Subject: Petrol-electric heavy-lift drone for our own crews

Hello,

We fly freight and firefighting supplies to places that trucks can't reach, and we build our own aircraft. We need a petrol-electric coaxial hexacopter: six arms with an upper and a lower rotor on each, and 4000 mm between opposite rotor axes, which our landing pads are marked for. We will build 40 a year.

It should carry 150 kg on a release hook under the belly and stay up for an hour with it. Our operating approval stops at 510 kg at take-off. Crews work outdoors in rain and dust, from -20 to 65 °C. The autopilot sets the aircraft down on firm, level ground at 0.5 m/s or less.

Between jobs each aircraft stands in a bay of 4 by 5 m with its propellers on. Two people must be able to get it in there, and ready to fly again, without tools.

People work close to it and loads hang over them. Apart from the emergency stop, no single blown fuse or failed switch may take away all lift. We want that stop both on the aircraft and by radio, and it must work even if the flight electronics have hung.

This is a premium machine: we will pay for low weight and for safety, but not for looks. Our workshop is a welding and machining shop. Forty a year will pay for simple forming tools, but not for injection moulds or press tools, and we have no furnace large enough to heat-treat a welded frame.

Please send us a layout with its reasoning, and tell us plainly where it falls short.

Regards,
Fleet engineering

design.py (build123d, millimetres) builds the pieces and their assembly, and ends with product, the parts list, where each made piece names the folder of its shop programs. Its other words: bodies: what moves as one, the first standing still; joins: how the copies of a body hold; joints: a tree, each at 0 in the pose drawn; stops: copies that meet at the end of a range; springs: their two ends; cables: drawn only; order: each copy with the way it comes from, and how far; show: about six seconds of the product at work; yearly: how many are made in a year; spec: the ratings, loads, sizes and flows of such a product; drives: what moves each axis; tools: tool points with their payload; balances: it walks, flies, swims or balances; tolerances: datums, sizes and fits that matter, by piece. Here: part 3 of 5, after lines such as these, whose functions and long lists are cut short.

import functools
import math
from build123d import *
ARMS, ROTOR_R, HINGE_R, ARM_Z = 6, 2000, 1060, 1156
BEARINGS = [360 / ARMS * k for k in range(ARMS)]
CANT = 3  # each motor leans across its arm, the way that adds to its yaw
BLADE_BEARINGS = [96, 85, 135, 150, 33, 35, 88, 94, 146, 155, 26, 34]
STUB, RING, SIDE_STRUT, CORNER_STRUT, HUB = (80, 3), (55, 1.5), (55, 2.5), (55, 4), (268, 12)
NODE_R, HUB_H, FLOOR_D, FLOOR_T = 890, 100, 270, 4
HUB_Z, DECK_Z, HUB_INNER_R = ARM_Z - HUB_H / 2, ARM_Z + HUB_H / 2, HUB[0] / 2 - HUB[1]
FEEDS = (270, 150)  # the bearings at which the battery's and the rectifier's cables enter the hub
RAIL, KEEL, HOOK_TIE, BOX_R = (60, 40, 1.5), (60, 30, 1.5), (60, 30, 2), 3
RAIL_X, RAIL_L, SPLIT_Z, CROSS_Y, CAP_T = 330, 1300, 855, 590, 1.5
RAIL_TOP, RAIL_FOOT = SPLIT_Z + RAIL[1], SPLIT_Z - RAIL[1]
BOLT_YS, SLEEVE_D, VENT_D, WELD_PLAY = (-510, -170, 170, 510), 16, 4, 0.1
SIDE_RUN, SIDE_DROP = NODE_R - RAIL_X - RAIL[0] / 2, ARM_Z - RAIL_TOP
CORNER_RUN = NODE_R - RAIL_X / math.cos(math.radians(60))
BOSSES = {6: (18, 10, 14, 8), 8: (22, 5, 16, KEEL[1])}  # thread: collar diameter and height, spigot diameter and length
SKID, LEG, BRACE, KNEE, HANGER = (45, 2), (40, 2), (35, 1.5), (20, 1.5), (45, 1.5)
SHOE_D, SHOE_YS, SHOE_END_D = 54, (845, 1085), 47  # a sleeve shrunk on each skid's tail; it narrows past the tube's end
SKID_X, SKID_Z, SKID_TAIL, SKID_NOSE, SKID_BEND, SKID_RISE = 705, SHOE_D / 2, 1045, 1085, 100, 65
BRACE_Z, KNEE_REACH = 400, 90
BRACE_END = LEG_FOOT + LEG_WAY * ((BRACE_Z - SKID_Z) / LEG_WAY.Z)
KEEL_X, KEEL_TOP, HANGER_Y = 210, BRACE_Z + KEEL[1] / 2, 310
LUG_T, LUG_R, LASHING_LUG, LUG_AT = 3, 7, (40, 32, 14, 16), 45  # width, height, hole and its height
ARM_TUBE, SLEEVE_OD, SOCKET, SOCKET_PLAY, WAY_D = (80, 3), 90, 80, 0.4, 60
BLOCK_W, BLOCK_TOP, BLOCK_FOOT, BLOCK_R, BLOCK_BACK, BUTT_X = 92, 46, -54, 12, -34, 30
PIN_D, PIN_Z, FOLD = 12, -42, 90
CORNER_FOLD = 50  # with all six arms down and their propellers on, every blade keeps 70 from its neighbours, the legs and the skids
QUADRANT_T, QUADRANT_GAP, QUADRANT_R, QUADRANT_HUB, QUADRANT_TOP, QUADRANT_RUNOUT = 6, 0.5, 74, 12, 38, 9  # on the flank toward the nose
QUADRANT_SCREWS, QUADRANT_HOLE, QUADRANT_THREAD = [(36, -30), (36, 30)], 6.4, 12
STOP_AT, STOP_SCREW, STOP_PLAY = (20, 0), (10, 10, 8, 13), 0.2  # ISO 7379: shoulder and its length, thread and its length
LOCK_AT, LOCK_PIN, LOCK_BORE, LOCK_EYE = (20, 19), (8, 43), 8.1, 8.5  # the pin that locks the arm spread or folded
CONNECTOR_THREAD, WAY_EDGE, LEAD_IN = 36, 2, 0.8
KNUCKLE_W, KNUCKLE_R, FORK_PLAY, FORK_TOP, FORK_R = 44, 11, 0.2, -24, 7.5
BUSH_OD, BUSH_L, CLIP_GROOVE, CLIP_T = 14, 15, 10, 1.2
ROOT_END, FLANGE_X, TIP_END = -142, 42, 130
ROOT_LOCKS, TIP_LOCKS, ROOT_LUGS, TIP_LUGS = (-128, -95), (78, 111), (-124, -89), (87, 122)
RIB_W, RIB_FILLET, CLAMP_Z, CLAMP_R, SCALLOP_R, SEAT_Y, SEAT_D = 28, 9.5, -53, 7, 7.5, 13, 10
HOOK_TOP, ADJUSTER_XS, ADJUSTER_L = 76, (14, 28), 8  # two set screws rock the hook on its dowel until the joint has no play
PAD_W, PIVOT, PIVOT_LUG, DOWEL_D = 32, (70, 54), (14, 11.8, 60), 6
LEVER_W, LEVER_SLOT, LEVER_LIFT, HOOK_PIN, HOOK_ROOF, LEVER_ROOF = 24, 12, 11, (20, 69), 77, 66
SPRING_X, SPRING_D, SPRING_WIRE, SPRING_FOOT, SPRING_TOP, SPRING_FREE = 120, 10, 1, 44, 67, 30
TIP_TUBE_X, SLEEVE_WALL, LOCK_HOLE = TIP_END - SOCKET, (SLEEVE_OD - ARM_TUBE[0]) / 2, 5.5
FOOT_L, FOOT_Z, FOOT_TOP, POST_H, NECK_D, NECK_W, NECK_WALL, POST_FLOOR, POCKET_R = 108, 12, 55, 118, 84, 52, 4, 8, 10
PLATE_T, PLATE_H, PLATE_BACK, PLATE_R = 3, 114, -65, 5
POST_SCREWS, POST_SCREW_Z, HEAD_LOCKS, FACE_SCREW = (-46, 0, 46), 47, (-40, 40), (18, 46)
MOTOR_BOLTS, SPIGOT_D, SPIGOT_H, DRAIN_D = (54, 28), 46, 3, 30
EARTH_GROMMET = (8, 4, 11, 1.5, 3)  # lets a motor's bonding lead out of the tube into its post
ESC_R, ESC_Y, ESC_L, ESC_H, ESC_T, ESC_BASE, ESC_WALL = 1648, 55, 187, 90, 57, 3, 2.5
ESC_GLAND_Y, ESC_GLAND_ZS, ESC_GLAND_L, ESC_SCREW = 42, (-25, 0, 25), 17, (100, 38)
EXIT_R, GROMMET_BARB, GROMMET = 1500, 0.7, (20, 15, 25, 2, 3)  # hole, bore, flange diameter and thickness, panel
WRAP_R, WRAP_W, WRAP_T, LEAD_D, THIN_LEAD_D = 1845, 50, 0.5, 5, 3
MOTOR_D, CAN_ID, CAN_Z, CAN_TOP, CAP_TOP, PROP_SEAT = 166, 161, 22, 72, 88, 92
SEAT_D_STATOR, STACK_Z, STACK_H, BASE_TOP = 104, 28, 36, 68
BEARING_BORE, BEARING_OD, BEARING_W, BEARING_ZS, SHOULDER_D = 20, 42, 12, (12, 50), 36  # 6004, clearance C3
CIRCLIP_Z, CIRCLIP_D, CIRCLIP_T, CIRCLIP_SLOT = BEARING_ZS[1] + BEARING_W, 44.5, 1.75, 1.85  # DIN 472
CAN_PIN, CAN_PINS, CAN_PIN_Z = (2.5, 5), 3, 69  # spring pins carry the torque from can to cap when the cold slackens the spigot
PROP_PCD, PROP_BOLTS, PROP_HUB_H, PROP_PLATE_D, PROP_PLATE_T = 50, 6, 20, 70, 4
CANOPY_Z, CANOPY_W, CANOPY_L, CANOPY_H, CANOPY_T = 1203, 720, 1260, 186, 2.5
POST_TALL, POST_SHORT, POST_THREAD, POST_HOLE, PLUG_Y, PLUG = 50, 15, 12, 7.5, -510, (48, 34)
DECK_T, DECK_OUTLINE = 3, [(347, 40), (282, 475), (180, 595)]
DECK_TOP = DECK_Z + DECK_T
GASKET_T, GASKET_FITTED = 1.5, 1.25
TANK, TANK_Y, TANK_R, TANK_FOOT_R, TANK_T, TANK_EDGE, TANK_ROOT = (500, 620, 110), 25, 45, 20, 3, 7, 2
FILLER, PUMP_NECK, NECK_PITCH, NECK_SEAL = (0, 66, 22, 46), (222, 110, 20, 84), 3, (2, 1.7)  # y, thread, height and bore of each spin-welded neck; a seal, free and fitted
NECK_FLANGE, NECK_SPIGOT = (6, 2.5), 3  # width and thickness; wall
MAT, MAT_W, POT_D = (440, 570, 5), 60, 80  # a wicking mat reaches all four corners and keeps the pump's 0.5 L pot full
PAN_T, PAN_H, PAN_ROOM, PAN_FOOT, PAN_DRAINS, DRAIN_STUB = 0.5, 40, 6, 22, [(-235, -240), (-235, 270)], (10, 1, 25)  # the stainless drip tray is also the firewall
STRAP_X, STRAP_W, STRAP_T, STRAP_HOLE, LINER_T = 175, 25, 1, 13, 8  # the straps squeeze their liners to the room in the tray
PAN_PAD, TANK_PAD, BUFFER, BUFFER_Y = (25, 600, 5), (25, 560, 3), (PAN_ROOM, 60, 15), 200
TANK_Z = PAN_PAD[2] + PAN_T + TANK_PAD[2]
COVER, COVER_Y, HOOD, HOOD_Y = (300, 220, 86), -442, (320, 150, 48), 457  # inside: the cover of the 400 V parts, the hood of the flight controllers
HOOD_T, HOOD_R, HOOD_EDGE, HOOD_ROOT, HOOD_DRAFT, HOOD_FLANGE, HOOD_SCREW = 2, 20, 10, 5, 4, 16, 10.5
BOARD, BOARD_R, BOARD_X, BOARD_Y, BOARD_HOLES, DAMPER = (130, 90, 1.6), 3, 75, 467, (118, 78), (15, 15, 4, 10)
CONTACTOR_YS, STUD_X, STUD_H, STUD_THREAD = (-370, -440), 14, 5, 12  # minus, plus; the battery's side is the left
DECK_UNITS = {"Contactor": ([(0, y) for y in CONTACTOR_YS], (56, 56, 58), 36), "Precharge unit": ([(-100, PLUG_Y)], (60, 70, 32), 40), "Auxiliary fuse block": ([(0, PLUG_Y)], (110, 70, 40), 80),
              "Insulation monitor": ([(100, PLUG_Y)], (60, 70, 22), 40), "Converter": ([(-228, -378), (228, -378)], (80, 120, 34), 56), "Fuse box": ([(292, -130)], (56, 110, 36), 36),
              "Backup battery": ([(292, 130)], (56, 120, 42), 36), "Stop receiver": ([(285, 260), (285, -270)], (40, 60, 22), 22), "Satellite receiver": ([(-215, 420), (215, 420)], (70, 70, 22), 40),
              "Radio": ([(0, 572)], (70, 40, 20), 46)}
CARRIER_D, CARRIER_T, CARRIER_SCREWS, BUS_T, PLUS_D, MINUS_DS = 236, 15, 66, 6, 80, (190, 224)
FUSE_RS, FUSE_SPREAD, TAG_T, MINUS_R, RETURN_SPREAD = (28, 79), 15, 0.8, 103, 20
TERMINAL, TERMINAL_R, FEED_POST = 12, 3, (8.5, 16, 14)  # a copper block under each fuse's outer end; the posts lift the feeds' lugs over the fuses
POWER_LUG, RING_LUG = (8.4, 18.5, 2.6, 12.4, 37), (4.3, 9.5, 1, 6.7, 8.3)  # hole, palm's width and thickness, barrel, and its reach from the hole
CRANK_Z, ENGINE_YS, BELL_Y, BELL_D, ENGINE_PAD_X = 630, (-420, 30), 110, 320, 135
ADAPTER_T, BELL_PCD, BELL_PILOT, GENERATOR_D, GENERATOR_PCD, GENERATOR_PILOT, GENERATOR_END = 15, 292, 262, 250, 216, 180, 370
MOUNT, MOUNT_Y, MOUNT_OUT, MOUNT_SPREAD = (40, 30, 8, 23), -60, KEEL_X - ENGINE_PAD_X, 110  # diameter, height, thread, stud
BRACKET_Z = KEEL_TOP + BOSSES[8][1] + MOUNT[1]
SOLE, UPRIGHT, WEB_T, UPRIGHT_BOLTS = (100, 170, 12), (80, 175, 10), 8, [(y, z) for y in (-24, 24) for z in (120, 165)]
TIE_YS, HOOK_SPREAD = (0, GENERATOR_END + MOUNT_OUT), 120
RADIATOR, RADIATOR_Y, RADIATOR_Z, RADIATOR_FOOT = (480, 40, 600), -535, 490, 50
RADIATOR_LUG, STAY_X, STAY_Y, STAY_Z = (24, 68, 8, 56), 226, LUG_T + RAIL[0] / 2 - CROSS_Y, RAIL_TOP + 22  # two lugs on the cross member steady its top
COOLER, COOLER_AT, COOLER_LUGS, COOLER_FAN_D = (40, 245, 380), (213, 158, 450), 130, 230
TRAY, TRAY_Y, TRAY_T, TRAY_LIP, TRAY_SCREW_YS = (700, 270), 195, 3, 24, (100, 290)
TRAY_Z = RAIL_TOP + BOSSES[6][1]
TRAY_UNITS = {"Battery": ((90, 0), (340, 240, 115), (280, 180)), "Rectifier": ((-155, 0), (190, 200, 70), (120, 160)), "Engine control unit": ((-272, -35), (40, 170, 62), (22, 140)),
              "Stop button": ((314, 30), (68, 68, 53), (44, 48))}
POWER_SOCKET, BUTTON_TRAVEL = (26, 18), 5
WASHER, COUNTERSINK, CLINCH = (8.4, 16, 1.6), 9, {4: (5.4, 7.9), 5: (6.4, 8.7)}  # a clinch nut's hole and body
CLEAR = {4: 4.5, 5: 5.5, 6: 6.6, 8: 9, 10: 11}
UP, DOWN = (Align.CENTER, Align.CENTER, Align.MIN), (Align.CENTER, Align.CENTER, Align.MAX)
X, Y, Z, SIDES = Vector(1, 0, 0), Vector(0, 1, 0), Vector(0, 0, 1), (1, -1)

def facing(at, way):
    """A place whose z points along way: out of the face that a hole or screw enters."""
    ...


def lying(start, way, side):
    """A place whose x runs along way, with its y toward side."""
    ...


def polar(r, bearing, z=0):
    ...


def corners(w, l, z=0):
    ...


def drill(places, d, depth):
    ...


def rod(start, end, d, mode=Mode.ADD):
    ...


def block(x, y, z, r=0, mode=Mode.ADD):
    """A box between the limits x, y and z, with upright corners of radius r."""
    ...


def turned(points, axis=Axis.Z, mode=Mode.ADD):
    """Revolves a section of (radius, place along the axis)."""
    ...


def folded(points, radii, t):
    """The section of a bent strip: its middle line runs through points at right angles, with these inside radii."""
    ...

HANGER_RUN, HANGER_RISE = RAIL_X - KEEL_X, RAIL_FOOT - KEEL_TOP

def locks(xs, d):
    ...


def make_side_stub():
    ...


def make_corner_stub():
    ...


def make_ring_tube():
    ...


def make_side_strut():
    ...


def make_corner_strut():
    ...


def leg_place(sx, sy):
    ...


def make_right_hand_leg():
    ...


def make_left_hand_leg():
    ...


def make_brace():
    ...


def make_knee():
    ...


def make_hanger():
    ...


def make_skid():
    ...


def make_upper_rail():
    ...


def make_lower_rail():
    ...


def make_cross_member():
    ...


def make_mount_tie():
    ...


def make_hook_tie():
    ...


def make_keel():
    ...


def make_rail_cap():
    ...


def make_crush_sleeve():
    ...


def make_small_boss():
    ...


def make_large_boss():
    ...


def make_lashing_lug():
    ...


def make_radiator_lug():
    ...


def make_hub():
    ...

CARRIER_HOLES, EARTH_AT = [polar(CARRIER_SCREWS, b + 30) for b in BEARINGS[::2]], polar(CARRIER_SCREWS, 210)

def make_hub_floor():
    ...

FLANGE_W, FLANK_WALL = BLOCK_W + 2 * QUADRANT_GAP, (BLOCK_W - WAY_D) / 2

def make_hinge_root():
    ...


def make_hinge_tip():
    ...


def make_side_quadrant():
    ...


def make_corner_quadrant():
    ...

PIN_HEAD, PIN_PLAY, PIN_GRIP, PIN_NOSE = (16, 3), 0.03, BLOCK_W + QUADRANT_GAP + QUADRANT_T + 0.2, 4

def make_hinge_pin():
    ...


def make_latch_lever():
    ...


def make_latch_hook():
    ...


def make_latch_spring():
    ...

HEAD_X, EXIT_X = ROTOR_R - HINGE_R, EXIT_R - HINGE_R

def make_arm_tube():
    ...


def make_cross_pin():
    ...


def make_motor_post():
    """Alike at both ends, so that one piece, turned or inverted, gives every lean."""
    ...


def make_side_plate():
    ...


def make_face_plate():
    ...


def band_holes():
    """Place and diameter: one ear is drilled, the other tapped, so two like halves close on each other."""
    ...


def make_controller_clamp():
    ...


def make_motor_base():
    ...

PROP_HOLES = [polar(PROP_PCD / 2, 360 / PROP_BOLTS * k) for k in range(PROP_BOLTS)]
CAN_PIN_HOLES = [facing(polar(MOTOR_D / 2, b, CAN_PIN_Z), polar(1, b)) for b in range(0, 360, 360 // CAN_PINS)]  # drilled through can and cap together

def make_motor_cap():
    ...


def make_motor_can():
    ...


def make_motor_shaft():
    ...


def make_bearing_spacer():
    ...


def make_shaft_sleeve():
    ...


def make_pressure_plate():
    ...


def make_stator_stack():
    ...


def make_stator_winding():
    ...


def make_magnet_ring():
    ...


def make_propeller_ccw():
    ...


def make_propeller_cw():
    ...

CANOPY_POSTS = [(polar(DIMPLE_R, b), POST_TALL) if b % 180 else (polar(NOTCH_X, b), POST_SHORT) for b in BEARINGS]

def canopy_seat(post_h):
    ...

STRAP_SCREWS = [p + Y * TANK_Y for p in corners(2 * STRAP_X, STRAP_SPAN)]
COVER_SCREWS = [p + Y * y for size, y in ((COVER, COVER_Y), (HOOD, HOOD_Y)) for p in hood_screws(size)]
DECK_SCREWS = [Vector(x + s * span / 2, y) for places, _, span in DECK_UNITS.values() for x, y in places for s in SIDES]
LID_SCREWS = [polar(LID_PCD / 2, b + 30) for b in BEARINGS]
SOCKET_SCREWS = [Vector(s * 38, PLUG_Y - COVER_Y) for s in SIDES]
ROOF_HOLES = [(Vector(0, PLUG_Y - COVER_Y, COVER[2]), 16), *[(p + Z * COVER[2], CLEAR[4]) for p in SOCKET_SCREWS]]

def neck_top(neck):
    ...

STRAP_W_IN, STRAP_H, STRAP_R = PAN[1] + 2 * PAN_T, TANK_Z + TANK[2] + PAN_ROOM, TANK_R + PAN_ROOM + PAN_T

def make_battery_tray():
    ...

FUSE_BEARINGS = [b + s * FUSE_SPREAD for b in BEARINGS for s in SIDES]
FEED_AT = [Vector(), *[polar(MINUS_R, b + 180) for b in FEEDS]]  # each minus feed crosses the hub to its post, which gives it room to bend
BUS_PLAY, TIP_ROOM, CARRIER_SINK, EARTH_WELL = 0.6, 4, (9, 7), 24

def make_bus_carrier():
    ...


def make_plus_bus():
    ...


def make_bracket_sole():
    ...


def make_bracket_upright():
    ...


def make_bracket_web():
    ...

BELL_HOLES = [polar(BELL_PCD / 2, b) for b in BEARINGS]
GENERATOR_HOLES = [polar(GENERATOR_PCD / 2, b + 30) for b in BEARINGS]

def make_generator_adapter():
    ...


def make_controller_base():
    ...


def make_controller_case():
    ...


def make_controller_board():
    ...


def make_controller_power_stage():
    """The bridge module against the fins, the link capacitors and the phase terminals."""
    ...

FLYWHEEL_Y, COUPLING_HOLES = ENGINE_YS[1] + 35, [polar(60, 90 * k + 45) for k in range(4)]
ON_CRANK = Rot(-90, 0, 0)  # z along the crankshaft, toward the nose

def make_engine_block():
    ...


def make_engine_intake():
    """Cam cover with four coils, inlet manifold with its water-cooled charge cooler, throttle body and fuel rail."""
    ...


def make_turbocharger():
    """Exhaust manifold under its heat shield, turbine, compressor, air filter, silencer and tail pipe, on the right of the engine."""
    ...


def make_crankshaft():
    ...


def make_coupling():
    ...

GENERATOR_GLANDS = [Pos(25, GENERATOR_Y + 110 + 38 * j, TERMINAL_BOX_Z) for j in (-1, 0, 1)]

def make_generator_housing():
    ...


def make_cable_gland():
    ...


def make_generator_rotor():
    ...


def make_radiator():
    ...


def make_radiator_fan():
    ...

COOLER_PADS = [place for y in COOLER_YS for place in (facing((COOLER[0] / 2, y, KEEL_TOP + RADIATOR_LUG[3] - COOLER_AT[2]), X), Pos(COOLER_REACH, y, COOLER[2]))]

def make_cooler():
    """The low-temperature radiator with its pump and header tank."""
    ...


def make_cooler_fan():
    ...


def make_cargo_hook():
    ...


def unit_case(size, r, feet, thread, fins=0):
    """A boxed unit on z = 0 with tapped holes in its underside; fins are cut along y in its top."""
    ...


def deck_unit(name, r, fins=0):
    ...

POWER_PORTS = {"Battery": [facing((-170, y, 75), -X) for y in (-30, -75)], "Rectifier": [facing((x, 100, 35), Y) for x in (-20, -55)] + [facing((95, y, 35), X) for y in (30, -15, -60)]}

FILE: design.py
def tray_unit(name, r, fins=0):
    _, size, pattern = TRAY_UNITS[name]
    with BuildPart() as part:
        add(unit_case(size, r, corners(*pattern), 6, fins))
        for port in POWER_PORTS.get(name, ()):
            with Locations(port):
                Cylinder(POWER_SOCKET[0] / 2, POWER_SOCKET[1], align=UP)
    return part.part


BUTTON_Z = TRAY_UNITS["Stop button"][1][2]


def make_stop_button():
    with BuildPart() as part:
        add(tray_unit("Stop button", 5))
        rod(Z * BUTTON_Z, Z * (BUTTON_Z + 11), 30)
        drill([Pos(0, 0, BUTTON_Z + 11)], 18.3, 2 * BUTTON_TRAVEL + 1)
    return part.part


def make_stop_button_head():
    with BuildPart() as part:
        rod(Z * (BUTTON_Z + 20), Z * (BUTTON_Z + 39), 40)
        fillet(part.edges().sort_by(Axis.Z)[-1], 9)
        rod(Z * (BUTTON_Z + BUTTON_TRAVEL), Z * (BUTTON_Z + 20), 18)
    return part.part


STUD_Z = DECK_UNITS["Contactor"][1][2] + STUD_H
STUDS = [Pos(0, 0, STUD_Z) * Rot(0, 0, turn) * Pos(STUD_X, 0, 0) for turn in (180, 0)]


def make_contactor():
    with BuildPart() as part:
        add(deck_unit("Contactor", 26))
        with Locations(*STUDS):
            Cylinder(8, STUD_H, align=DOWN)
        block((-1.5, 1.5), (-20, 20), (STUD_Z - STUD_H, STUD_Z + 9))  # barrier
        drill(STUDS, 8, STUD_THREAD)
    return part.part


SOCKET_H, PLUG_TOP = 60, 1423


def make_service_seal():
    with BuildPart() as part:
        block((-46, 46), (-24, 24), (0, GASKET_T), 8)
        for at, d in ROOF_HOLES:
            drill([Pos(at.X, 0, GASKET_T)], d, GASKET_T)
    return part.part


def make_service_socket():
    with BuildPart() as part:
        block((-46, 46), (-24, 24), (0, 10), 8)
        block((-PLUG[0] / 2, PLUG[0] / 2), (-PLUG[1] / 2, PLUG[1] / 2), (10, SOCKET_H), 6)
        drill([facing((p.X, 0, 0), -Z) for p in SOCKET_SCREWS], 4, 9)
    return part.part


def make_service_plug():
    with BuildPart() as part:
        block((-PLUG[0] / 2, PLUG[0] / 2), (-PLUG[1] / 2, PLUG[1] / 2), (SOCKET_H, PLUG_TOP - DECK_TOP - 2 * GASKET_FITTED - COVER[2] - HOOD_T), 6)
        fillet(part.edges().group_by(Axis.Z)[-1], 3)
    return part.part


def make_fuse():
    with BuildPart() as part:
        block((FUSE_RS[0] - 5, FUSE_RS[1] + 5), (-4.5, 4.5), (0, TAG_T), 2)
        rod((sum(FUSE_RS) / 2 - 19, 0, 5.6), (sum(FUSE_RS) / 2 + 19, 0, 5.6), 10.3)
        drill([Pos(r, 0, TAG_T) for r in FUSE_RS], CLEAR[4], TAG_T)
    return part.part


def make_power_lug():
    hole, w, t, d, reach = POWER_LUG
    with BuildPart() as part:
        Cylinder(w / 2, t, align=UP)
        block((0, reach / 2), (-d / 2, d / 2), (0, t))
        rod((reach / 2 - 4, 0, d / 2), (reach, 0, d / 2), d)
        drill([Pos(0, 0, t)], hole, t)
    return part.part


def make_ring_lug():
    """Its insulated barrel stands upright."""
    hole, w, t, d, reach = RING_LUG
    with BuildPart() as part:
        Cylinder(w / 2, t, align=UP)
        block((0, reach), (-2.5, 2.5), (0, t))
        rod((reach, 0, 0), (reach, 0, 2 * reach), d)
        drill([Pos(0, 0, t)], hole, t)
    return part.part


def make_arm_socket():
    web = TIP_TUBE_X - FLANGE_X
    with BuildPart() as part:
        turned([(0, -20), (15, -20), (15, -web), (CONNECTOR_THREAD / 2, -web), (CONNECTOR_THREAD / 2, 0), (22, 0), (22, 3), (14, 3), (14, 20), (0, 20)])
    return part.part


ARM_PLUG_L = 52


def make_arm_plug():
    with BuildPart() as part:
        turned([(14, 6), (17, 6), (17, 26), (15, 28), (15, 44), (11, ARM_PLUG_L), (0, ARM_PLUG_L), (0, 20), (14, 20)])
    return part.part


def make_lock_pin():
    # The two balls that keep it in are left out
    d, length = LOCK_PIN
    with BuildPart() as part:
        with BuildSketch(Plane.XY.offset(2.5)):
            SlotOverall(40, 15)
        extrude(amount=15)
        fillet(part.edges().group_by(Axis.Z)[-1], 1.5)
        turned([(0, -length), (d / 2 - 1.2, -length), (d / 2, 1.2 - length), (d / 2, 0), (6, 0), (6, 2.5), (d / 2, 2.5), (d / 2, 21), (0, 21)])
    return part.part


def tank_neck(neck):
    """Its top is z = 0."""
    (_, d, h, bore), (w, t) = neck, NECK_FLANGE
    spigot = bore / 2 + NECK_SPIGOT - WELD_PLAY
    with BuildPart() as part:
        turned([(bore / 2, 0), (d / 2 - 1, 0), (d / 2, -1), (d / 2, t - h), (d / 2 + w, t - h), (d / 2 + w, -h), (spigot, -h), (spigot, -h - TANK_T), (bore / 2, -h - TANK_T)])
    return part.part


def neck_nut(neck, clamped, bore):
    """Screws on a neck of the tank, whose top is z = 0, and bears on what is clamped there."""
    r, low = neck[1] / 2, NECK_FLANGE[1] + NECK_PITCH - neck[2]
    with BuildPart() as part:
        turned([(bore / 2, clamped), (r, clamped), (r, low), (r + 5, low), (r + 5, clamped + 2), (r + 3, clamped + 4), (bore / 2, clamped + 4)])
    return part.part


def neck_seal(neck):
    with BuildPart() as part:
        with Locations((0, 0, NECK_SEAL[1] - NECK_SEAL[0])):
            add(ring(neck[3], neck[1] - 4 * NECK_SPIGOT, NECK_SEAL[0]))
    return part.part


def make_filler_cap():
    with BuildPart() as part:
        add(neck_nut(FILLER, NECK_SEAL[1], 0))
        block((-30, 30), (-5, 5), (NECK_SEAL[1] + 4, NECK_SEAL[1] + 14), 4)
    return part.part


PUMP_FLANGE = NECK_SEAL[1] + 3
PUMP_PORTS = [Vector(-30, y, PUMP_FLANGE + 10) for y in (-20, 0, 20)]  # lead, fuel, vent
POT_FOOT, POT_INLET = TANK_T + MAT[2] - TANK[2] - PUMP_NECK[2], (12, 10)


def make_fuel_pump():
    """The flange with its three elbows, two guide rods, and the pot that holds the pump."""
    with BuildPart() as part:
        turned([(0, PUMP_FLANGE), (PUMP_NECK[1] / 2 - 4, PUMP_FLANGE), (PUMP_NECK[1] / 2 - 4, NECK_SEAL[1]), (POT_D / 2 + 1.5, NECK_SEAL[1]), (POT_D / 2 + 1.5, -6), (0, -6)])
        turned([(0, POT_FOOT), (POT_D / 2, POT_FOOT), (POT_D / 2, -22), (POT_D / 2 - 2, -22), (POT_D / 2 - 2, POT_FOOT + 14), (18, POT_FOOT + 14), (18, -30), (0, -30)])
        drill([facing(Z * POT_FOOT, -Z)], *POT_INLET)
        for s in SIDES:
            rod((0, s * (POT_D / 2 - 4), -40), (0, s * (POT_D / 2 - 4), 0), 6)
        for port in PUMP_PORTS:
            block((port.X, port.X + 26), (port.Y - 6, port.Y + 6), (PUMP_FLANGE, port.Z + 5), 3)
    return part.part


def make_pick_up_mat():
    w, l, t = MAT
    with BuildPart() as part:
        with BuildSketch():
            Rectangle(MAT_W, l)
            with GridLocations(0, l - MAT_W, 1, 2):
                SlotOverall(w, MAT_W)
        extrude(amount=t)
        rod((0, PUMP_NECK[0] - TANK_Y, t), (0, PUMP_NECK[0] - TANK_Y, t + POT_INLET[1]), POT_INLET[0] + 0.08)
    return part.part


def pad(size):
    with BuildPart() as part:
        Box(*size, align=UP)
    return part.part


def make_strap_liner():
    x, top = (STRAP_W_IN - LINER_T) / 2, STRAP_H - LINER_T / 2
    low = top - STRAP_R - LINER_T
    with BuildPart() as part:
        extrude(folded([(-x, low), (-x, top), (x, top), (x, low)], [STRAP_R - LINER_T] * 2, LINER_T), STRAP_W / 2, both=True)
    return part.part


def make_skid_sleeve():
    (start, end), r, wall = SHOE_YS, SHOE_D / 2, (SHOE_D - SKID[0]) / 2 - 0.03
    with BuildPart() as part:
        turned([(r - wall, -start), (r - 2, -start), (r, -start - 3), (r, -SKID_TAIL), (SHOE_END_D / 2, -end), (SHOE_END_D / 2 - wall, -end), (r - wall, -SKID_TAIL)], Axis.Y)
    return part.part


def make_cable_wrap():
    r = ARM_TUBE[0] / 2
    with BuildPart() as part:
        for grow, mode in ((WRAP_T, Mode.ADD), (0.03, Mode.SUBTRACT)):
            with BuildSketch(Plane.YZ):
                Circle(r + grow)
                RectangleRounded(2 * (r + LEAD_D + 1 + grow), 5 * LEAD_D + 2 * grow, 4 + grow)
            extrude(amount=WRAP_W / 2, both=True, mode=mode)
    return part.part


# ======================================== Standard parts
HEADS = {"ISO4762": {4: (7, 4, 3), 5: (8.5, 5, 4), 6: (10, 6, 5), 8: (13, 8, 6), 10: (16, 10, 8)}, "ISO7380": {4: (7.6, 2.2, 2.5), 5: (9.5, 2.75, 3), 6: (10.5, 3.3, 4), 8: (14, 4.4, 5)},
         "ISO10642": {4: (8.96, 2.48, 2.5)}, "ISO4026": {4: (4, 5, 2)}}


@functools.cache
def screw(name):
    standard, size = name.split(" M")
    d, length = map(int, size.split("x"))
    across, high, key = HEADS[standard][d]
    crown = [(across / 2, high)] if standard == "ISO4762" else [(across / 2, 0.15 * high), (0.4 * across, 0.65 * high), (0.22 * across, high)]
    head = {"ISO10642": [(d / 2, -high), (across / 2, 0)], "ISO4026": [(d / 2, 0)]}.get(standard, [(d / 2, 0), (across / 2, 0), *crown])
    with BuildPart() as part:
        turned([(0, -length), (d / 2, -length), *head, (0, head[-1][1])])
        with BuildSketch(Plane.XY.offset(head[-1][1])):
            RegularPolygon(key / 2, 6, major_radius=False)
        extrude(amount=-high / 2, mode=Mode.SUBTRACT)
    return part.part


def ring(bore, d, h):
    with BuildPart() as part:
        Cylinder(d / 2, h, align=UP)
        drill([Pos(0, 0, h)], bore, h)
    return part.part


def make_lock_nut():
    with BuildPart() as part:
        with BuildSketch():
            RegularPolygon(6.5, 6, major_radius=False)
        extrude(amount=6.8)
        Cylinder(6, 9.2, align=UP)
        drill([Pos(0, 0, 9.2)], 8, 9.2)
    return part.part


def clinch_nut(thread):
    shank, body = CLINCH[thread]
    with BuildPart() as part:
        turned([(thread / 2, -0.9), (shank / 2, -0.9), (shank / 2, 0), (body / 2, 0), (body / 2, 2), (thread / 2, 2)])
    return part.part


def make_dowel():
    with BuildPart() as part:
        turned([(0, 0), (DOWEL_D / 2 - 0.3, 0), (DOWEL_D / 2, 1.2), (DOWEL_D / 2, LEVER_W), (0, LEVER_W)])
        fillet(part.edges().sort_by(Axis.Z)[-1], 0.5)
    return part.part


def make_stop_screw():
    shoulder, length, thread, depth = STOP_SCREW
    with BuildPart() as part:
        turned([(0, -depth), (thread / 2, -depth), (thread / 2, 0), (shoulder / 2, 0), (shoulder / 2, length), (8, length), (8, length + 7), (0, length + 7)])
        with BuildSketch(Plane.XY.offset(length + 7)):
            RegularPolygon(2.5, 6, major_radius=False)
        extrude(amount=-4, mode=Mode.SUBTRACT)
    return part.part


def make_can_pin():
    d, length = CAN_PIN
    with BuildPart() as part:
        Cylinder(d / 2, length, align=DOWN)
        drill([Pos()], d - 1, length)
        Box(0.3, d, length, align=(Align.CENTER, Align.MAX, Align.MAX), mode=Mode.SUBTRACT)
    return part.part


def make_pin_clip():
    with BuildPart() as part:
        add(ring(CLIP_GROOVE, 20, CLIP_T))
        Box(10, 8.4, CLIP_T, align=(Align.MIN, Align.CENTER, Align.MIN), mode=Mode.SUBTRACT)
    return part.part


def make_bore_circlip():
    with BuildPart() as part:
        with BuildSketch():
            Circle(CIRCLIP_D / 2)
            with Locations((0, -0.8)):
                Circle(CIRCLIP_D / 2 - 3.3, mode=Mode.SUBTRACT)
            Rectangle(7, CIRCLIP_D, align=(Align.CENTER, Align.MAX), mode=Mode.SUBTRACT)
        extrude(amount=CIRCLIP_T)
    return part.part


def standoff(height):
    with BuildPart() as part:
        Cylinder(5.9, height, align=UP)
        chamfer(part.edges().filter_by(GeomType.CIRCLE), 0.8)
        with BuildSketch():
            RegularPolygon(5, 6, major_radius=False, rotation=30)
        extrude(amount=height, mode=Mode.INTERSECT)
        drill([Pos(0, 0, height)], 6, POST_THREAD)
        turned([(0, 0), (2.35, 0), (2.35, -1.5), (3, -1.5), (3, -9.4), (2.4, -10), (0, -10)])
    return part.part


def grommet(size):
    """A push-in grommet: flange in front, a barb behind the panel."""
    hole, bore, flange, lip, panel = size
    with BuildPart() as part:
        turned([(bore / 2, lip), (flange / 2, lip), (flange / 2, 0), (hole / 2, 0), (hole / 2, -panel), (hole / 2 + GROMMET_BARB, -panel), (hole / 2 - GROMMET_BARB, -panel - lip), (bore / 2, -panel - lip)])
        fillet(part.edges().group_by(Axis.Z)[-1], 0.4 * lip)
    return part.part


def make_arm_grommet():
    """As fitted, bent to the wall of the arm's tube."""
    hole, bore, flange, lip, panel = GROMMET
    d, layers = ARM_TUBE[0], []
    for top, bottom, across in ((lip, 0, flange), (lip / 2, -panel - lip / 2, hole), (-panel, -panel - lip, flange)):
        with BuildPart() as layer:
            Cylinder(across / 2, 30)
            rod((-flange, 0, -d / 2), (flange, 0, -d / 2), d + 2 * top, Mode.INTERSECT)
            rod((-flange, 0, -d / 2), (flange, 0, -d / 2), d + 2 * bottom, Mode.SUBTRACT)
        layers.append(layer.part)
    with BuildPart() as part:
        add(layers)
        Cylinder(bore / 2, 30, mode=Mode.SUBTRACT)
    return part.part


def buffer_stud(d, height, thread, stud):
    with BuildPart() as part:
        Cylinder(d / 2 - 0.3, 2, align=UP)
        Cylinder(thread / 2, stud, align=DOWN)
        chamfer(part.edges().group_by(Axis.Z)[0], 0.12 * thread)
    return part.part


def buffer_rubber(d, height, thread, stud):
    with BuildPart() as part:
        rod((0, 0, 2), (0, 0, height - 2), d)
        drill([Pos(0, 0, height)], 1.56 * thread + 0.04, thread + 1.02)
    return part.part


def buffer_nut(d, height, thread, stud):
    with BuildPart() as part:
        with Locations((0, 0, height)):
            Cylinder(d / 2 - 0.3, 2, align=DOWN)
            Cylinder(0.78 * thread, thread + 1, align=DOWN)
        drill([Pos(0, 0, height)], thread, thread)
    return part.part


# ======================================== Places
QUADS = [(sx, sy) for sx in SIDES for sy in SIDES]
SPOKE = [Pos(0, 0, ARM_Z) * Rot(0, 0, b) for b in BEARINGS]
HINGE = [spoke * Pos(HINGE_R, 0, 0) for spoke in SPOKE]
SIDE_ARMS, CORNER_ARMS = (0, 3), (1, 2, 4, 5)
HAND = [1 if polar(1, b).X > 0 else -1 for b in BEARINGS]  # the flank of each hinge that faces the nose, and carries the quadrant
FOLD_END = [FOLD if k in SIDE_ARMS else CORNER_FOLD for k in range(ARMS)]
MOTORS = range(2 * ARMS)  # upper and lower of each arm in turn
CLOCKWISE = [(m // 2 + m) % 2 == 0 for m in MOTORS]

POST = [HINGE[m // 2] * Pos(HEAD_X, 0, 0) * Rot(0, 180 * (m % 2), 0) * Rot(0, 0, 180 * (m // 2 % 2 == 0)) for m in MOTORS]
MOTOR = [post * Rot(CANT, 0, 0) * Pos(0, 0, POST_H) for post in POST]


def way(place, direction=Z):
    return (place * Pos(direction)).position - place.position


def point(place, *at):
    return (place * Pos(*at)).position


def parked(m):
    blade = polar(1, BLADE_BEARINGS[m])
    return math.degrees(math.atan2(blade.dot(way(MOTOR[m], Y)), blade.dot(way(MOTOR[m], X))))


ROTOR = [MOTOR[m] * Rot(0, 0, parked(m)) for m in MOTORS]
PROP = [ROTOR[m] * Pos(0, 0, PROP_SEAT + PROP_HUB_H / 2) * Rot(180 * (m % 2), 0, 0) for m in MOTORS]
FLANK = [hinge * Rot(180 * (s < 0), 0, 0) for hinge in HINGE for s in SIDES]  # each side of an arm, with y outward; it feeds the motor of the same number
ESC = [flank * Pos(ESC_R - HINGE_R, ESC_Y, 0) * Rot(-90, 0, 0) for flank in FLANK]
BAND = [flank * Pos(ESC_R - HINGE_R + s * ESC_SCREW[0], 0, 0) * lying((0, 0, 0), Y, Z) for flank in FLANK for s in SIDES]
CHEEK = [flank * Pos(HEAD_X, ARM_TUBE[0] / 2, 0) * Rot(-90, 0, 0) for flank in FLANK]
FACE = [hinge * Pos(HEAD_X + FOOT_L / 2, 0, 0) * lying((0, 0, 0), Y, Z) for hinge in HINGE]
QUADRANT_Y = FLANGE_W / 2 + QUADRANT_T
QUADRANT = [hinge * lying((0, s * (QUADRANT_Y - QUADRANT_T / 2) + QUADRANT_T / 2, 0), X, Z) for hinge, s in zip(HINGE, HAND)]
CONNECTOR = [hinge * facing(X * FLANGE_X, -X) for hinge in HINGE]
ALONG_Y = Rot(0, 0, 90)
BRACKET = [Pos(s * ENGINE_PAD_X, MOUNT_Y, BRACKET_Z) * Rot(0, 0, 90 - s * 90) for s in SIDES] + [Pos(0, GENERATOR_END, BRACKET_Z) * ALONG_Y]
MOUNTS = [Pos(point(bracket, MOUNT_OUT, s * MOUNT_SPREAD / 2, -MOUNT[1])) for bracket in BRACKET for s in SIDES]
RADIATOR_FEET = [Pos(s * KEEL_X, RADIATOR_Y + RADIATOR_FOOT, KEEL_TOP) for s in SIDES]
HOOK_BOSSES = [Pos(s * HOOK_SPREAD / 2, TIE_YS[0], KEEL_TOP - KEEL[1]) * Rot(180, 0, 0) for s in SIDES]
HOOK_Z = KEEL_TOP - KEEL[1] - BOSSES[8][1]
TRAY_BOSSES = [Pos(s * RAIL_X, y, RAIL_TOP) for s in SIDES for y in TRAY_SCREW_YS]
EARTH = Pos(EARTH_AT + Z * HUB_Z)  # the boss in the hub's floor where the bonding leads meet
RADIATOR_LUGS = [lying((s * STAY_X, STAY_Y, STAY_Z - RADIATOR_LUG[3]), X, Z) for s in SIDES]
STAYS = [lug_at * Pos(0, RADIATOR_LUG[3], LUG_T) for lug_at in RADIATOR_LUGS]
COOLER_PLACE = Pos(COOLER_AT)
COOLER_SEATS = [COOLER_PLACE * seat for seat in COOLER_PADS]  # on the keel and at the rail in turn
COOLER_STAYS = [seat * Pos(0, 0, LUG_T) for seat in COOLER_SEATS]
RADIATOR_LUGS += [lying(seat.position, Y, (Z, -X)[j % 2]) * Pos(0, -RADIATOR_LUG[3], 0) for j, seat in enumerate(COOLER_SEATS)]
FRAME_BOLTS = [Vector(s * RAIL_X, y) for s in SIDES for y in BOLT_YS]
ENGINE, CARRIER, DECK, TRAY_AT = Pos(0, 0, CRANK_Z), Pos(0, 0, HUB_Z + CARRIER_T), Pos(0, 0, DECK_TOP), Pos(0, TRAY_Y, TRAY_Z)
ADAPTER = ENGINE * Pos(0, BELL_Y, 0) * ON_CRANK
COUPLING = ENGINE * Pos(0, FLYWHEEL_Y, 0) * ON_CRANK
TANK_AT, PAN_AT = DECK * Pos(0, 0, TANK_Z), DECK * Pos(0, TANK_Y, PAN_PAD[2])
FILLER_AT, FUEL_PUMP = TANK_AT * neck_top(FILLER), TANK_AT * neck_top(PUMP_NECK)
STRAPS = [DECK * Pos(s * STRAP_X, TANK_Y, PAN_T) * ALONG_Y for s in SIDES]
COVER_AT, HOOD_AT = DECK * Pos(0, COVER_Y, GASKET_FITTED), DECK * Pos(0, HOOD_Y, GASKET_FITTED)
SERVICE = COVER_AT * Pos(0, PLUG_Y - COVER_Y, COVER[2] + HOOD_T + GASKET_FITTED)
BOARDS = [DECK * Pos(-s * BOARD_X, BOARD_Y, DAMPER[1]) for s in SIDES]  # primary, standby
STUD_LUGS = [DECK * Pos(0, y, 0) * stud for y in CONTACTOR_YS for stud in STUDS]  # battery and bus side of the minus contactor, then of the plus contactor
FEED_LUGS = [CARRIER * Pos(at + Z * (FEED_POST[2] + z)) * Rot(0, 0, b) for j, b in enumerate(FEEDS) for at, z in ((FEED_AT[0], j * POWER_LUG[2]), (FEED_AT[1 + j], 0))]  # in the order of the grommets
RING_LUGS = [CARRIER * Rot(0, 0, b + s * spread) * Pos(r, 0, z) * Rot(0, 0, -s * 90)
             for r, spread, z in ((FUSE_RS[1], FUSE_SPREAD, TAG_T), (MINUS_R, RETURN_SPREAD, 0)) for b in BEARINGS for s in SIDES]  # twelve plus, twelve minus


def on_flank(k, point, y):
    return HINGE[k] * facing((point[0], HAND[k] * y, point[1]), HAND[k] * Y)


def on_tray(unit):
    """The rectifier hangs under the tray; the others stand on it."""
    return TRAY_AT * Pos(*TRAY_UNITS[unit][0]) * (Rot(180, 0, 0) if unit == "Rectifier" else Pos(0, 0, TRAY_T))


def on_deck(unit):
    return [DECK * Pos(x, y, 0) for x, y in DECK_UNITS[unit][0]]


def strut_place(k, run):
    inward = -way(SPOKE[k], X)
    return lying(point(SPOKE[k], NODE_R, 0, 0), inward * run - Z * SIDE_DROP, inward)


def ring_place(k):
    start, end = (point(SPOKE[j % ARMS], NODE_R, 0, 0) for j in (k, k + 1))
    return lying(start, end - start, -way(SPOKE[k], X))


def brace_end(sx, sy):
    return Vector(sx * BRACE_END.X, sy * BRACE_END.Y, BRACE_Z)


def knee_place(sx, sy):
    up = way(leg_place(sx, sy), X)
    return lying(brace_end(sx, sy) - up * KNEE_REACH, up - X * sx, up)


def lug_place(sx):
    up = way(leg_place(sx, 1), X)
    return lying(point(leg_place(sx, 1), LUG_AT + LASHING_LUG[0] / 2, 0, 0), up, -X * sx) * Pos(0, LEG[0] / 2, -LUG_T / 2)


# Where each screw sits: its name, size and places
SCREWS = {
    "Frame bolt": ("ISO4762 M8x100", [Pos(p + Z * RAIL_TOP) for p in FRAME_BOLTS]),
    "Clamp screw, thread lock": ("ISO4762 M5x25", [hinge * facing((x, SEAT_Y, CLAMP_Z), Y) for hinge in HINGE for x in ROOT_LUGS + TIP_LUGS]),
    "Tube lock screw, thread lock": ("ISO7380 M5x8", [hinge * p for hinge in HINGE for p in locks(ROOT_LOCKS + TIP_LOCKS, SLEEVE_OD)]),
    "Quadrant screw, thread lock": ("ISO7380 M6x16", [on_flank(k, p, QUADRANT_Y) for k in range(ARMS) for p in QUADRANT_SCREWS]),
    "Hook adjuster, thread lock": (f"ISO4026 M4x{ADJUSTER_L}", [hinge * Pos(x, 0, HOOK_TOP + ADJUSTER_L) for hinge in HINGE for x in ADJUSTER_XS]),
    "Head lock screw, thread lock": ("ISO7380 M5x12", [cheek * Pos(x, 0, PLATE_T) for cheek in CHEEK for x in HEAD_LOCKS]),
    "Post screw, thread lock": ("ISO7380 M6x12", [cheek * Pos(x, s * POST_SCREW_Z, PLATE_T) for cheek in CHEEK for x in POST_SCREWS for s in SIDES]),
    "Face screw, thread lock": ("ISO7380 M5x10", [face * Pos(p) for face in FACE for p in corners(2 * FACE_SCREW[0], 2 * FACE_SCREW[1], PLATE_T)]),
    "Band screw, thread lock": ("ISO4762 M4x12", [band * band_holes()[0][0] for band in BAND]),
    "Controller screw, thread lock": ("ISO4762 M4x8", [esc * Pos(p) for esc in ESC for p in corners(2 * ESC_SCREW[0], 2 * ESC_SCREW[1], ESC_BASE)]),
    "Motor screw, thread lock": ("ISO4762 M6x20", [motor * facing(p, -Z) for motor in MOTOR for p in corners(*MOTOR_BOLTS, -POST_FLOOR)]),
    "Shaft screw, thread lock": ("ISO7380 M8x16", [rotor * facing((0, 0, BEARING_ZS[0] - 2), -Z) for rotor in ROTOR]),
    "Propeller screw, thread lock": ("ISO7380 M6x40", [rotor * Pos(p + Z * (PROP_SEAT + PROP_HUB_H + PROP_PLATE_T)) for rotor in ROTOR for p in PROP_HOLES]),
    "Bracket screw, thread lock": ("ISO4762 M10x30", [bracket * facing((UPRIGHT[2], y, z), X) for bracket in BRACKET for y, z in UPRIGHT_BOLTS]),
    "Mount screw, thread lock": ("ISO4762 M8x20", [mount * Pos(0, 0, MOUNT[1] + SOLE[2] + WASHER[2]) for mount in MOUNTS]),
    "Bell screw, thread lock": ("ISO4762 M10x30", [ADAPTER * Pos(p + Z * ADAPTER_T) for p in BELL_HOLES]),
    "Generator screw, thread lock": ("ISO4762 M8x35", [ADAPTER * facing(p - Z * 4, -Z) for p in GENERATOR_HOLES]),
    "Coupling screw, thread lock": ("ISO4762 M8x20", [COUPLING * Pos(p + Z * 8) for p in COUPLING_HOLES]),
    "Radiator screw, thread lock": ("ISO4762 M8x25", [foot * Pos(0, 0, BOSSES[8][1] + 6 + WASHER[2]) for foot in RADIATOR_FEET]),
    "Stay screw, thread lock": ("ISO7380 M6x12", [stay * Pos(0, 0, WASHER[2]) for stay in STAYS + COOLER_STAYS]),
    "Hook screw, thread lock": ("ISO4762 M8x25", [at * Pos(0, 0, BOSSES[8][1] + 8 + WASHER[2]) for at in HOOK_BOSSES]),
    "Tray screw, thread lock": ("ISO7380 M6x12", [at * Pos(0, 0, BOSSES[6][1] + TRAY_T) for at in TRAY_BOSSES]),
    "Tray unit screw, thread lock": ("ISO7380 M6x12", [on_tray(unit) * facing(p, -Z) for unit in TRAY_UNITS for p in corners(*TRAY_UNITS[unit][2], -TRAY_T)]),
    "Carrier screw, thread lock": ("ISO7380 M4x12", [CARRIER * Pos(p - Z * CARRIER_SINK[1]) for p in CARRIER_HOLES]),
    "Fuse screw, thread lock": ("ISO7380 M4x6", [CARRIER * Pos(polar(FUSE_RS[0], b, TAG_T)) for b in FUSE_BEARINGS]),
    "Branch screw, thread lock": ("ISO7380 M4x8", [at * Pos(0, 0, RING_LUG[2]) for at in RING_LUGS[:len(MOTORS)]]),
    "Return screw, thread lock": ("ISO7380 M4x8", [at * Pos(0, 0, RING_LUG[2]) for at in RING_LUGS[len(MOTORS):]]),
    "Feed screw, thread lock": ("ISO7380 M8x25", [at * Pos(0, 0, POWER_LUG[2]) for at in FEED_LUGS[1:]]),
    "Terminal screw, thread lock": ("ISO7380 M8x12", [at * Pos(0, 0, POWER_LUG[2]) for at in STUD_LUGS]),
    "Earth screw, thread lock": ("ISO7380 M6x8", [EARTH * Pos(0, 0, BOSSES[6][1])]),
    "Lid screw, thread lock": ("ISO10642 M4x10", [DECK * Pos(p + Z * (GASKET_FITTED + DECK_T)) for p in LID_SCREWS]),
    "Deck unit screw, thread lock": ("ISO4762 M4x10", [DECK * facing(p - Z * DECK_T, -Z) for p in DECK_SCREWS]),
    "Socket screw, thread lock": ("ISO7380 M4x10", [COVER_AT * facing(p + Z * COVER[2], -Z) for p in SOCKET_SCREWS]),
    "Cover screw, thread lock": ("ISO7380 M4x10", [DECK * Pos(p + Z * (GASKET_FITTED + HOOD_T)) for p in COVER_SCREWS]),
    "Strap screw, thread lock": ("ISO7380 M5x8", [DECK * Pos(p + Z * (PAN_T + STRAP_T)) for p in STRAP_SCREWS]),
    "Board screw, thread lock": ("ISO7380 M4x5", [board * Pos(p) for board in BOARDS for p in corners(*BOARD_HOLES, BOARD[2])]),
    "Canopy screw, nylon patch": ("ISO7380 M6x12", [Pos(at + Z * (CANOPY_Z + canopy_seat(h) + 1.6)) for at, h in CANOPY_POSTS]),
}


def copies(piece, places):
    return [place * piece for place in places]


def screws(name):
    return copies(screw(SCREWS[name][0]), SCREWS[name][1])


if __name__ == "__main__":
    assembly = Compound(children=[
        *copies(make_skid(), [Pos(s * SKID_X, 0, SKID_Z) for s in SIDES]),  # Skid
        *copies(make_skid_sleeve(), [Pos(s * SKID_X, 0, SKID_Z) for s in SIDES]),  # Skid sleeve
        *copies(make_right_hand_leg(), [leg_place(s, s) for s in SIDES]),  # Right-hand leg
        *copies(make_left_hand_leg(), [leg_place(s, -s) for s in SIDES]),  # Left-hand leg
        *copies(make_lashing_lug(), [lug_place(s) for s in SIDES]),  # Lashing lug
        *copies(make_brace(), [lying(brace_end(-s, s), X * s, way(leg_place(-s, s), X)) for s in SIDES]),  # Brace
        *copies(make_knee(), [knee_place(*q) for q in QUADS]),  # Knee
        *copies(make_keel(), [Pos(s * KEEL_X, 0, BRACE_Z) * ALONG_Y for s in SIDES]),  # Keel
        Pos(0, TIE_YS[0], BRACE_Z) * make_hook_tie(),  # Hook tie-1
        Pos(0, TIE_YS[1], BRACE_Z) * make_mount_tie(),  # Mount tie-1
        *copies(make_hanger(), [lying((sx * KEEL_X, sy * HANGER_Y, KEEL_TOP), (sx * HANGER_RUN, 0, HANGER_RISE), X * sx) for sx, sy in QUADS]),  # Hanger
        *copies(make_lower_rail(), [Pos(s * RAIL_X, 0, SPLIT_Z - RAIL[1] / 2) * ALONG_Y for s in SIDES]),  # Lower rail
        *copies(make_upper_rail(), [Pos(s * RAIL_X, 0, SPLIT_Z + RAIL[1] / 2) * ALONG_Y for s in SIDES]),  # Upper rail
        *copies(make_cross_member(), [Pos(0, s * CROSS_Y, SPLIT_Z + level * RAIL[1] / 2) for level in (-1, 1) for s in SIDES]),  # Cross member
        *copies(make_rail_cap(), [lying((sx * RAIL_X, sy * RAIL_L / 2, SPLIT_Z + level * RAIL[1] / 2), X, -Z * sy) for level in (-1, 1) for sx, sy in QUADS]),  # Rail cap
        *copies(make_crush_sleeve(), [Pos(p + Z * z) for z in (RAIL_FOOT, SPLIT_Z) for p in FRAME_BOLTS]),  # Crush sleeve
        *copies(make_large_boss(), [mount * Pos(0, 0, -BOSSES[8][1]) for mount in MOUNTS] + RADIATOR_FEET + HOOK_BOSSES),  # Large boss
        *copies(make_small_boss(), [Pos(at + Z * (ARM_Z + STUB[0] / 2)) for at, _ in CANOPY_POSTS] + TRAY_BOSSES + [EARTH]),  # Small boss
        *copies(make_radiator_lug(), RADIATOR_LUGS),  # Radiator lug
        Pos(0, 0, HUB_Z) * make_hub(),  # Hub-1
        Pos(0, 0, HUB_Z - FLOOR_T) * make_hub_floor(),  # Hub floor-1
        *copies(make_side_stub(), [SPOKE[k] for k in SIDE_ARMS]),  # Side stub
        *copies(make_corner_stub(), [SPOKE[k] for k in CORNER_ARMS]),  # Corner stub
        *copies(make_ring_tube(), [ring_place(k) for k in range(ARMS)]),  # Ring tube
        *copies(make_side_strut(), [strut_place(k, SIDE_RUN) for k in SIDE_ARMS]),  # Side strut
        *copies(make_corner_strut(), [strut_place(k, CORNER_RUN) for k in CORNER_ARMS]),  # Corner strut
        *screws("Frame bolt"),  # Frame bolt
        *copies(make_lock_nut(), [facing(p + Z * RAIL_FOOT, -Z) for p in FRAME_BOLTS]),  # Frame nut
        *copies(make_hinge_root(), HINGE),  # Hinge root
        *copies(make_hinge_tip(), HINGE),  # Hinge tip
        *copies(ring(PIN_D, BUSH_OD, BUSH_L), [hinge * facing((0, s * KNUCKLE_W / 2, PIN_Z), -s * Y) for hinge in HINGE for s in SIDES]),  # Hinge bush
        *copies(make_hinge_pin(), [hinge * facing((0, -s * BLOCK_W / 2, PIN_Z), -s * Y) for hinge, s in zip(HINGE, HAND)]),  # Hinge pin
        *copies(make_pin_clip(), [hinge * lying((0, s * (PIN_GRIP + 0.3 - BLOCK_W / 2), PIN_Z), Z, s * X) for hinge, s in zip(HINGE, HAND)]),  # Pin clip
        *copies(make_side_quadrant(), [QUADRANT[k] for k in SIDE_ARMS]),  # Side quadrant
        *copies(make_corner_quadrant(), [QUADRANT[k] for k in CORNER_ARMS]),  # Corner quadrant
        *screws("Quadrant screw, thread lock"),  # Quadrant screw, thread lock
        *copies(make_stop_screw(), [on_flank(k, STOP_AT, BLOCK_W / 2) for k in range(ARMS)]),  # Stop screw, thread lock
        *copies(make_lock_pin(), [QUADRANT[k] * Pos(*LOCK_AT, QUADRANT_T / 2) * Rot(90 + 90 * HAND[k], 0, 0) * Pos(0, 0, QUADRANT_T / 2) for k in range(ARMS)]),  # Lock pin
        *copies(make_arm_socket(), CONNECTOR),  # Arm socket
        *copies(make_arm_plug(), CONNECTOR),  # Arm plug
        *copies(make_latch_lever(), HINGE),  # Latch lever
        *copies(make_latch_hook(), HINGE),  # Latch hook
        *screws("Hook adjuster, thread lock"),  # Hook adjuster, thread lock
        *copies(make_dowel(), [hinge * facing((x, -LEVER_W / 2, z), Y) for hinge in HINGE for x, z in (PIVOT, HOOK_PIN)]),  # Latch dowel
        *copies(make_latch_spring(), [hinge * Pos(SPRING_X, 0, SPRING_FOOT) for hinge in HINGE]),  # Latch spring
        *screws("Clamp screw, thread lock"),  # Clamp screw, thread lock
        *screws("Tube lock screw, thread lock"),  # Tube lock screw, thread lock
        *copies(make_arm_tube(), HINGE),  # Arm tube
        *copies(make_cross_pin(), [hinge * facing((HEAD_X + x, 0, 0), Y) for hinge in HINGE for x in HEAD_LOCKS]),  # Cross pin
        *copies(make_arm_grommet(), [flank * Pos(EXIT_X, ARM_TUBE[0] / 2, 0) * Rot(-90, 0, 0) for flank in FLANK]),  # Arm grommet
        *copies(grommet(EARTH_GROMMET), [flank * Pos(HEAD_X, 0, ARM_TUBE[0] / 2) for flank in FLANK]),  # Earth grommet
        *copies(make_cable_wrap(), [hinge * Pos(WRAP_R - HINGE_R, 0, 0) for hinge in HINGE]),  # Cable wrap
        *copies(make_controller_clamp(), BAND),  # Controller clamp
        *screws("Band screw, thread lock"),  # Band screw, thread lock
        *copies(make_controller_base(), ESC),  # Speed controller base
        *copies(make_controller_case(), ESC),  # Speed controller case
        *copies(make_controller_board(), ESC),  # Speed controller board
        *copies(make_controller_power_stage(), ESC),  # Speed controller power stage
        *screws("Controller screw, thread lock"),  # Controller screw, thread lock
        *copies(make_motor_post(), POST),  # Motor post
        *copies(make_side_plate(), CHEEK),  # Side plate
        *copies(make_face_plate(), FACE),  # Face plate
        *screws("Head lock screw, thread lock"),  # Head lock screw, thread lock
        *screws("Post screw, thread lock"),  # Post screw, thread lock
        *screws("Face screw, thread lock"),  # Face screw, thread lock
        *copies(make_motor_base(), MOTOR),  # Motor base
        *copies(make_stator_stack(), [motor * Pos(0, 0, STACK_Z) for motor in MOTOR]),  # Motor stator
        *copies(make_stator_winding(), [motor * Pos(0, 0, STACK_Z) for motor in MOTOR]),  # Motor winding
        *copies(ring(27, BEARING_OD, BEARING_W), [motor * Pos(0, 0, z) for motor in MOTOR for z in BEARING_ZS]),  # Bearing outer ring
        *copies(ring(BEARING_BORE, 27, BEARING_W), [motor * Pos(0, 0, z) for motor in MOTOR for z in BEARING_ZS]),  # Bearing inner ring
        *copies(make_bearing_spacer(), [motor * Pos(0, 0, BEARING_ZS[0] + BEARING_W) for motor in MOTOR]),  # Bearing spacer
        *copies(make_shaft_sleeve(), [rotor * Pos(0, 0, BEARING_ZS[0] + BEARING_W) for rotor in ROTOR]),  # Shaft sleeve
        *copies(make_bore_circlip(), [motor * Pos(0, 0, CIRCLIP_Z + CIRCLIP_SLOT - CIRCLIP_T) for motor in MOTOR]),  # Bore circlip
        *screws("Motor screw, thread lock"),  # Motor screw, thread lock
        *copies(make_motor_cap(), ROTOR),  # Motor cap
        *copies(make_motor_can(), ROTOR),  # Motor can
        *copies(make_can_pin(), [rotor * at for rotor in ROTOR for at in CAN_PIN_HOLES]),  # Can pin
        *copies(make_magnet_ring(), [rotor * Pos(0, 0, STACK_Z - 1) for rotor in ROTOR]),  # Motor rotor magnets
        *copies(make_motor_shaft(), ROTOR),  # Motor shaft
        *copies(ring(8.4, 24, 2), [rotor * Pos(0, 0, BEARING_ZS[0] - 2) for rotor in ROTOR]),  # Shaft washer
        *screws("Shaft screw, thread lock"),  # Shaft screw, thread lock
        *copies(make_propeller_cw(), [PROP[m] for m in MOTORS if CLOCKWISE[m]]),  # Propeller CW
        *copies(make_propeller_ccw(), [PROP[m] for m in MOTORS if not CLOCKWISE[m]]),  # Propeller CCW
        *copies(make_pressure_plate(), [rotor * Pos(0, 0, PROP_SEAT + PROP_HUB_H) for rotor in ROTOR]),  # Pressure plate
        *screws("Propeller screw, thread lock"),  # Propeller screw, thread lock
        *copies(buffer_stud(*MOUNT), MOUNTS),  # Engine mount stud
        *copies(buffer_rubber(*MOUNT), MOUNTS),  # Engine mount rubber
        *copies(buffer_nut(*MOUNT), MOUNTS),  # Engine mount nut
        *copies(make_bracket_sole(), BRACKET),  # Bracket sole
        *copies(make_bracket_upright(), [bracket * lying((0, 0, 0), Y, Z) for bracket in BRACKET]),  # Bracket upright
        *copies(make_bracket_web(), [bracket * lying((0, WEB_T / 2, 0), X, Z) for bracket in BRACKET]),  # Bracket web
        *screws("Bracket screw, thread lock"),  # Bracket screw, thread lock
        *copies(ring(*WASHER), [mount * Pos(0, 0, MOUNT[1] + SOLE[2]) for mount in MOUNTS]),  # Mount washer
        *screws("Mount screw, thread lock"),  # Mount screw, thread lock
        ENGINE * make_engine_block(),  # Engine block-1
        ENGINE * make_engine_intake(),  # Engine intake-1
        ENGINE * make_turbocharger(),  # Turbocharger-1
        ENGINE * make_crankshaft(),  # Crankshaft-1
        COUPLING * make_coupling(),  # Flexible coupling-1
        *screws("Coupling screw, thread lock"),  # Coupling screw, thread lock
        ADAPTER * make_generator_adapter(),  # Generator adapter-1
        ENGINE * make_generator_housing(),  # Generator housing-1
        ENGINE * make_generator_rotor(),  # Generator rotor-1
        *copies(make_cable_gland(), [ENGINE * at for at in GENERATOR_GLANDS]),  # Cable gland
        *screws("Bell screw, thread lock"),  # Bell screw, thread lock
        *screws("Generator screw, thread lock"),  # Generator screw, thread lock
        Pos(0, RADIATOR_Y, RADIATOR_Z) * make_radiator(),  # Radiator-1
        Pos(0, RADIATOR_Y + RADIATOR[1] / 2, RADIATOR_Z + RADIATOR[2] / 2) * ON_CRANK * make_radiator_fan(),  # Radiator fan-1
        COOLER_PLACE * make_cooler(),  # Cooler-1
        COOLER_PLACE * Pos(COOLER[0] / 2, 0, COOLER[2] / 2 + 15) * Rot(0, 90, 0) * make_cooler_fan(),  # Cooler fan-1
        *copies(ring(*WASHER), [foot * Pos(0, 0, BOSSES[8][1] + 6) for foot in RADIATOR_FEET]),  # Foot washer
        *screws("Radiator screw, thread lock"),  # Radiator screw, thread lock
        *copies(ring(6.4, 12, WASHER[2]), STAYS + COOLER_STAYS),  # Radiator washer
        *screws("Stay screw, thread lock"),  # Stay screw, thread lock
        Pos(0, TIE_YS[0], HOOK_Z) * make_cargo_hook(),  # Cargo hook-1
        *copies(ring(*WASHER), [at * Pos(0, 0, BOSSES[8][1] + 8) for at in HOOK_BOSSES]),  # Hook washer
        *screws("Hook screw, thread lock"),  # Hook screw, thread lock
        TRAY_AT * make_battery_tray(),  # Battery tray-1
        on_tray("Battery") * tray_unit("Battery", 10),  # Battery-1
        on_tray("Rectifier") * tray_unit("Rectifier", 10, 14),  # Rectifier-1
        on_tray("Engine control unit") * tray_unit("Engine control unit", 5, 4),  # Engine control unit-1
        on_tray("Stop button") * make_stop_button(),  # Stop button-1
        on_tray("Stop button") * make_stop_button_head(),  # Stop button head-1
        *screws("Tray screw, thread lock"),  # Tray screw, thread lock
        *screws("Tray unit screw, thread lock"),  # Tray unit screw, thread lock
        Pos(0, 0, HUB_Z) * make_bus_carrier(),  # Bus carrier-1
        CARRIER * Pos(0, 0, -BUS_T) * make_plus_bus(),  # Plus bus-1
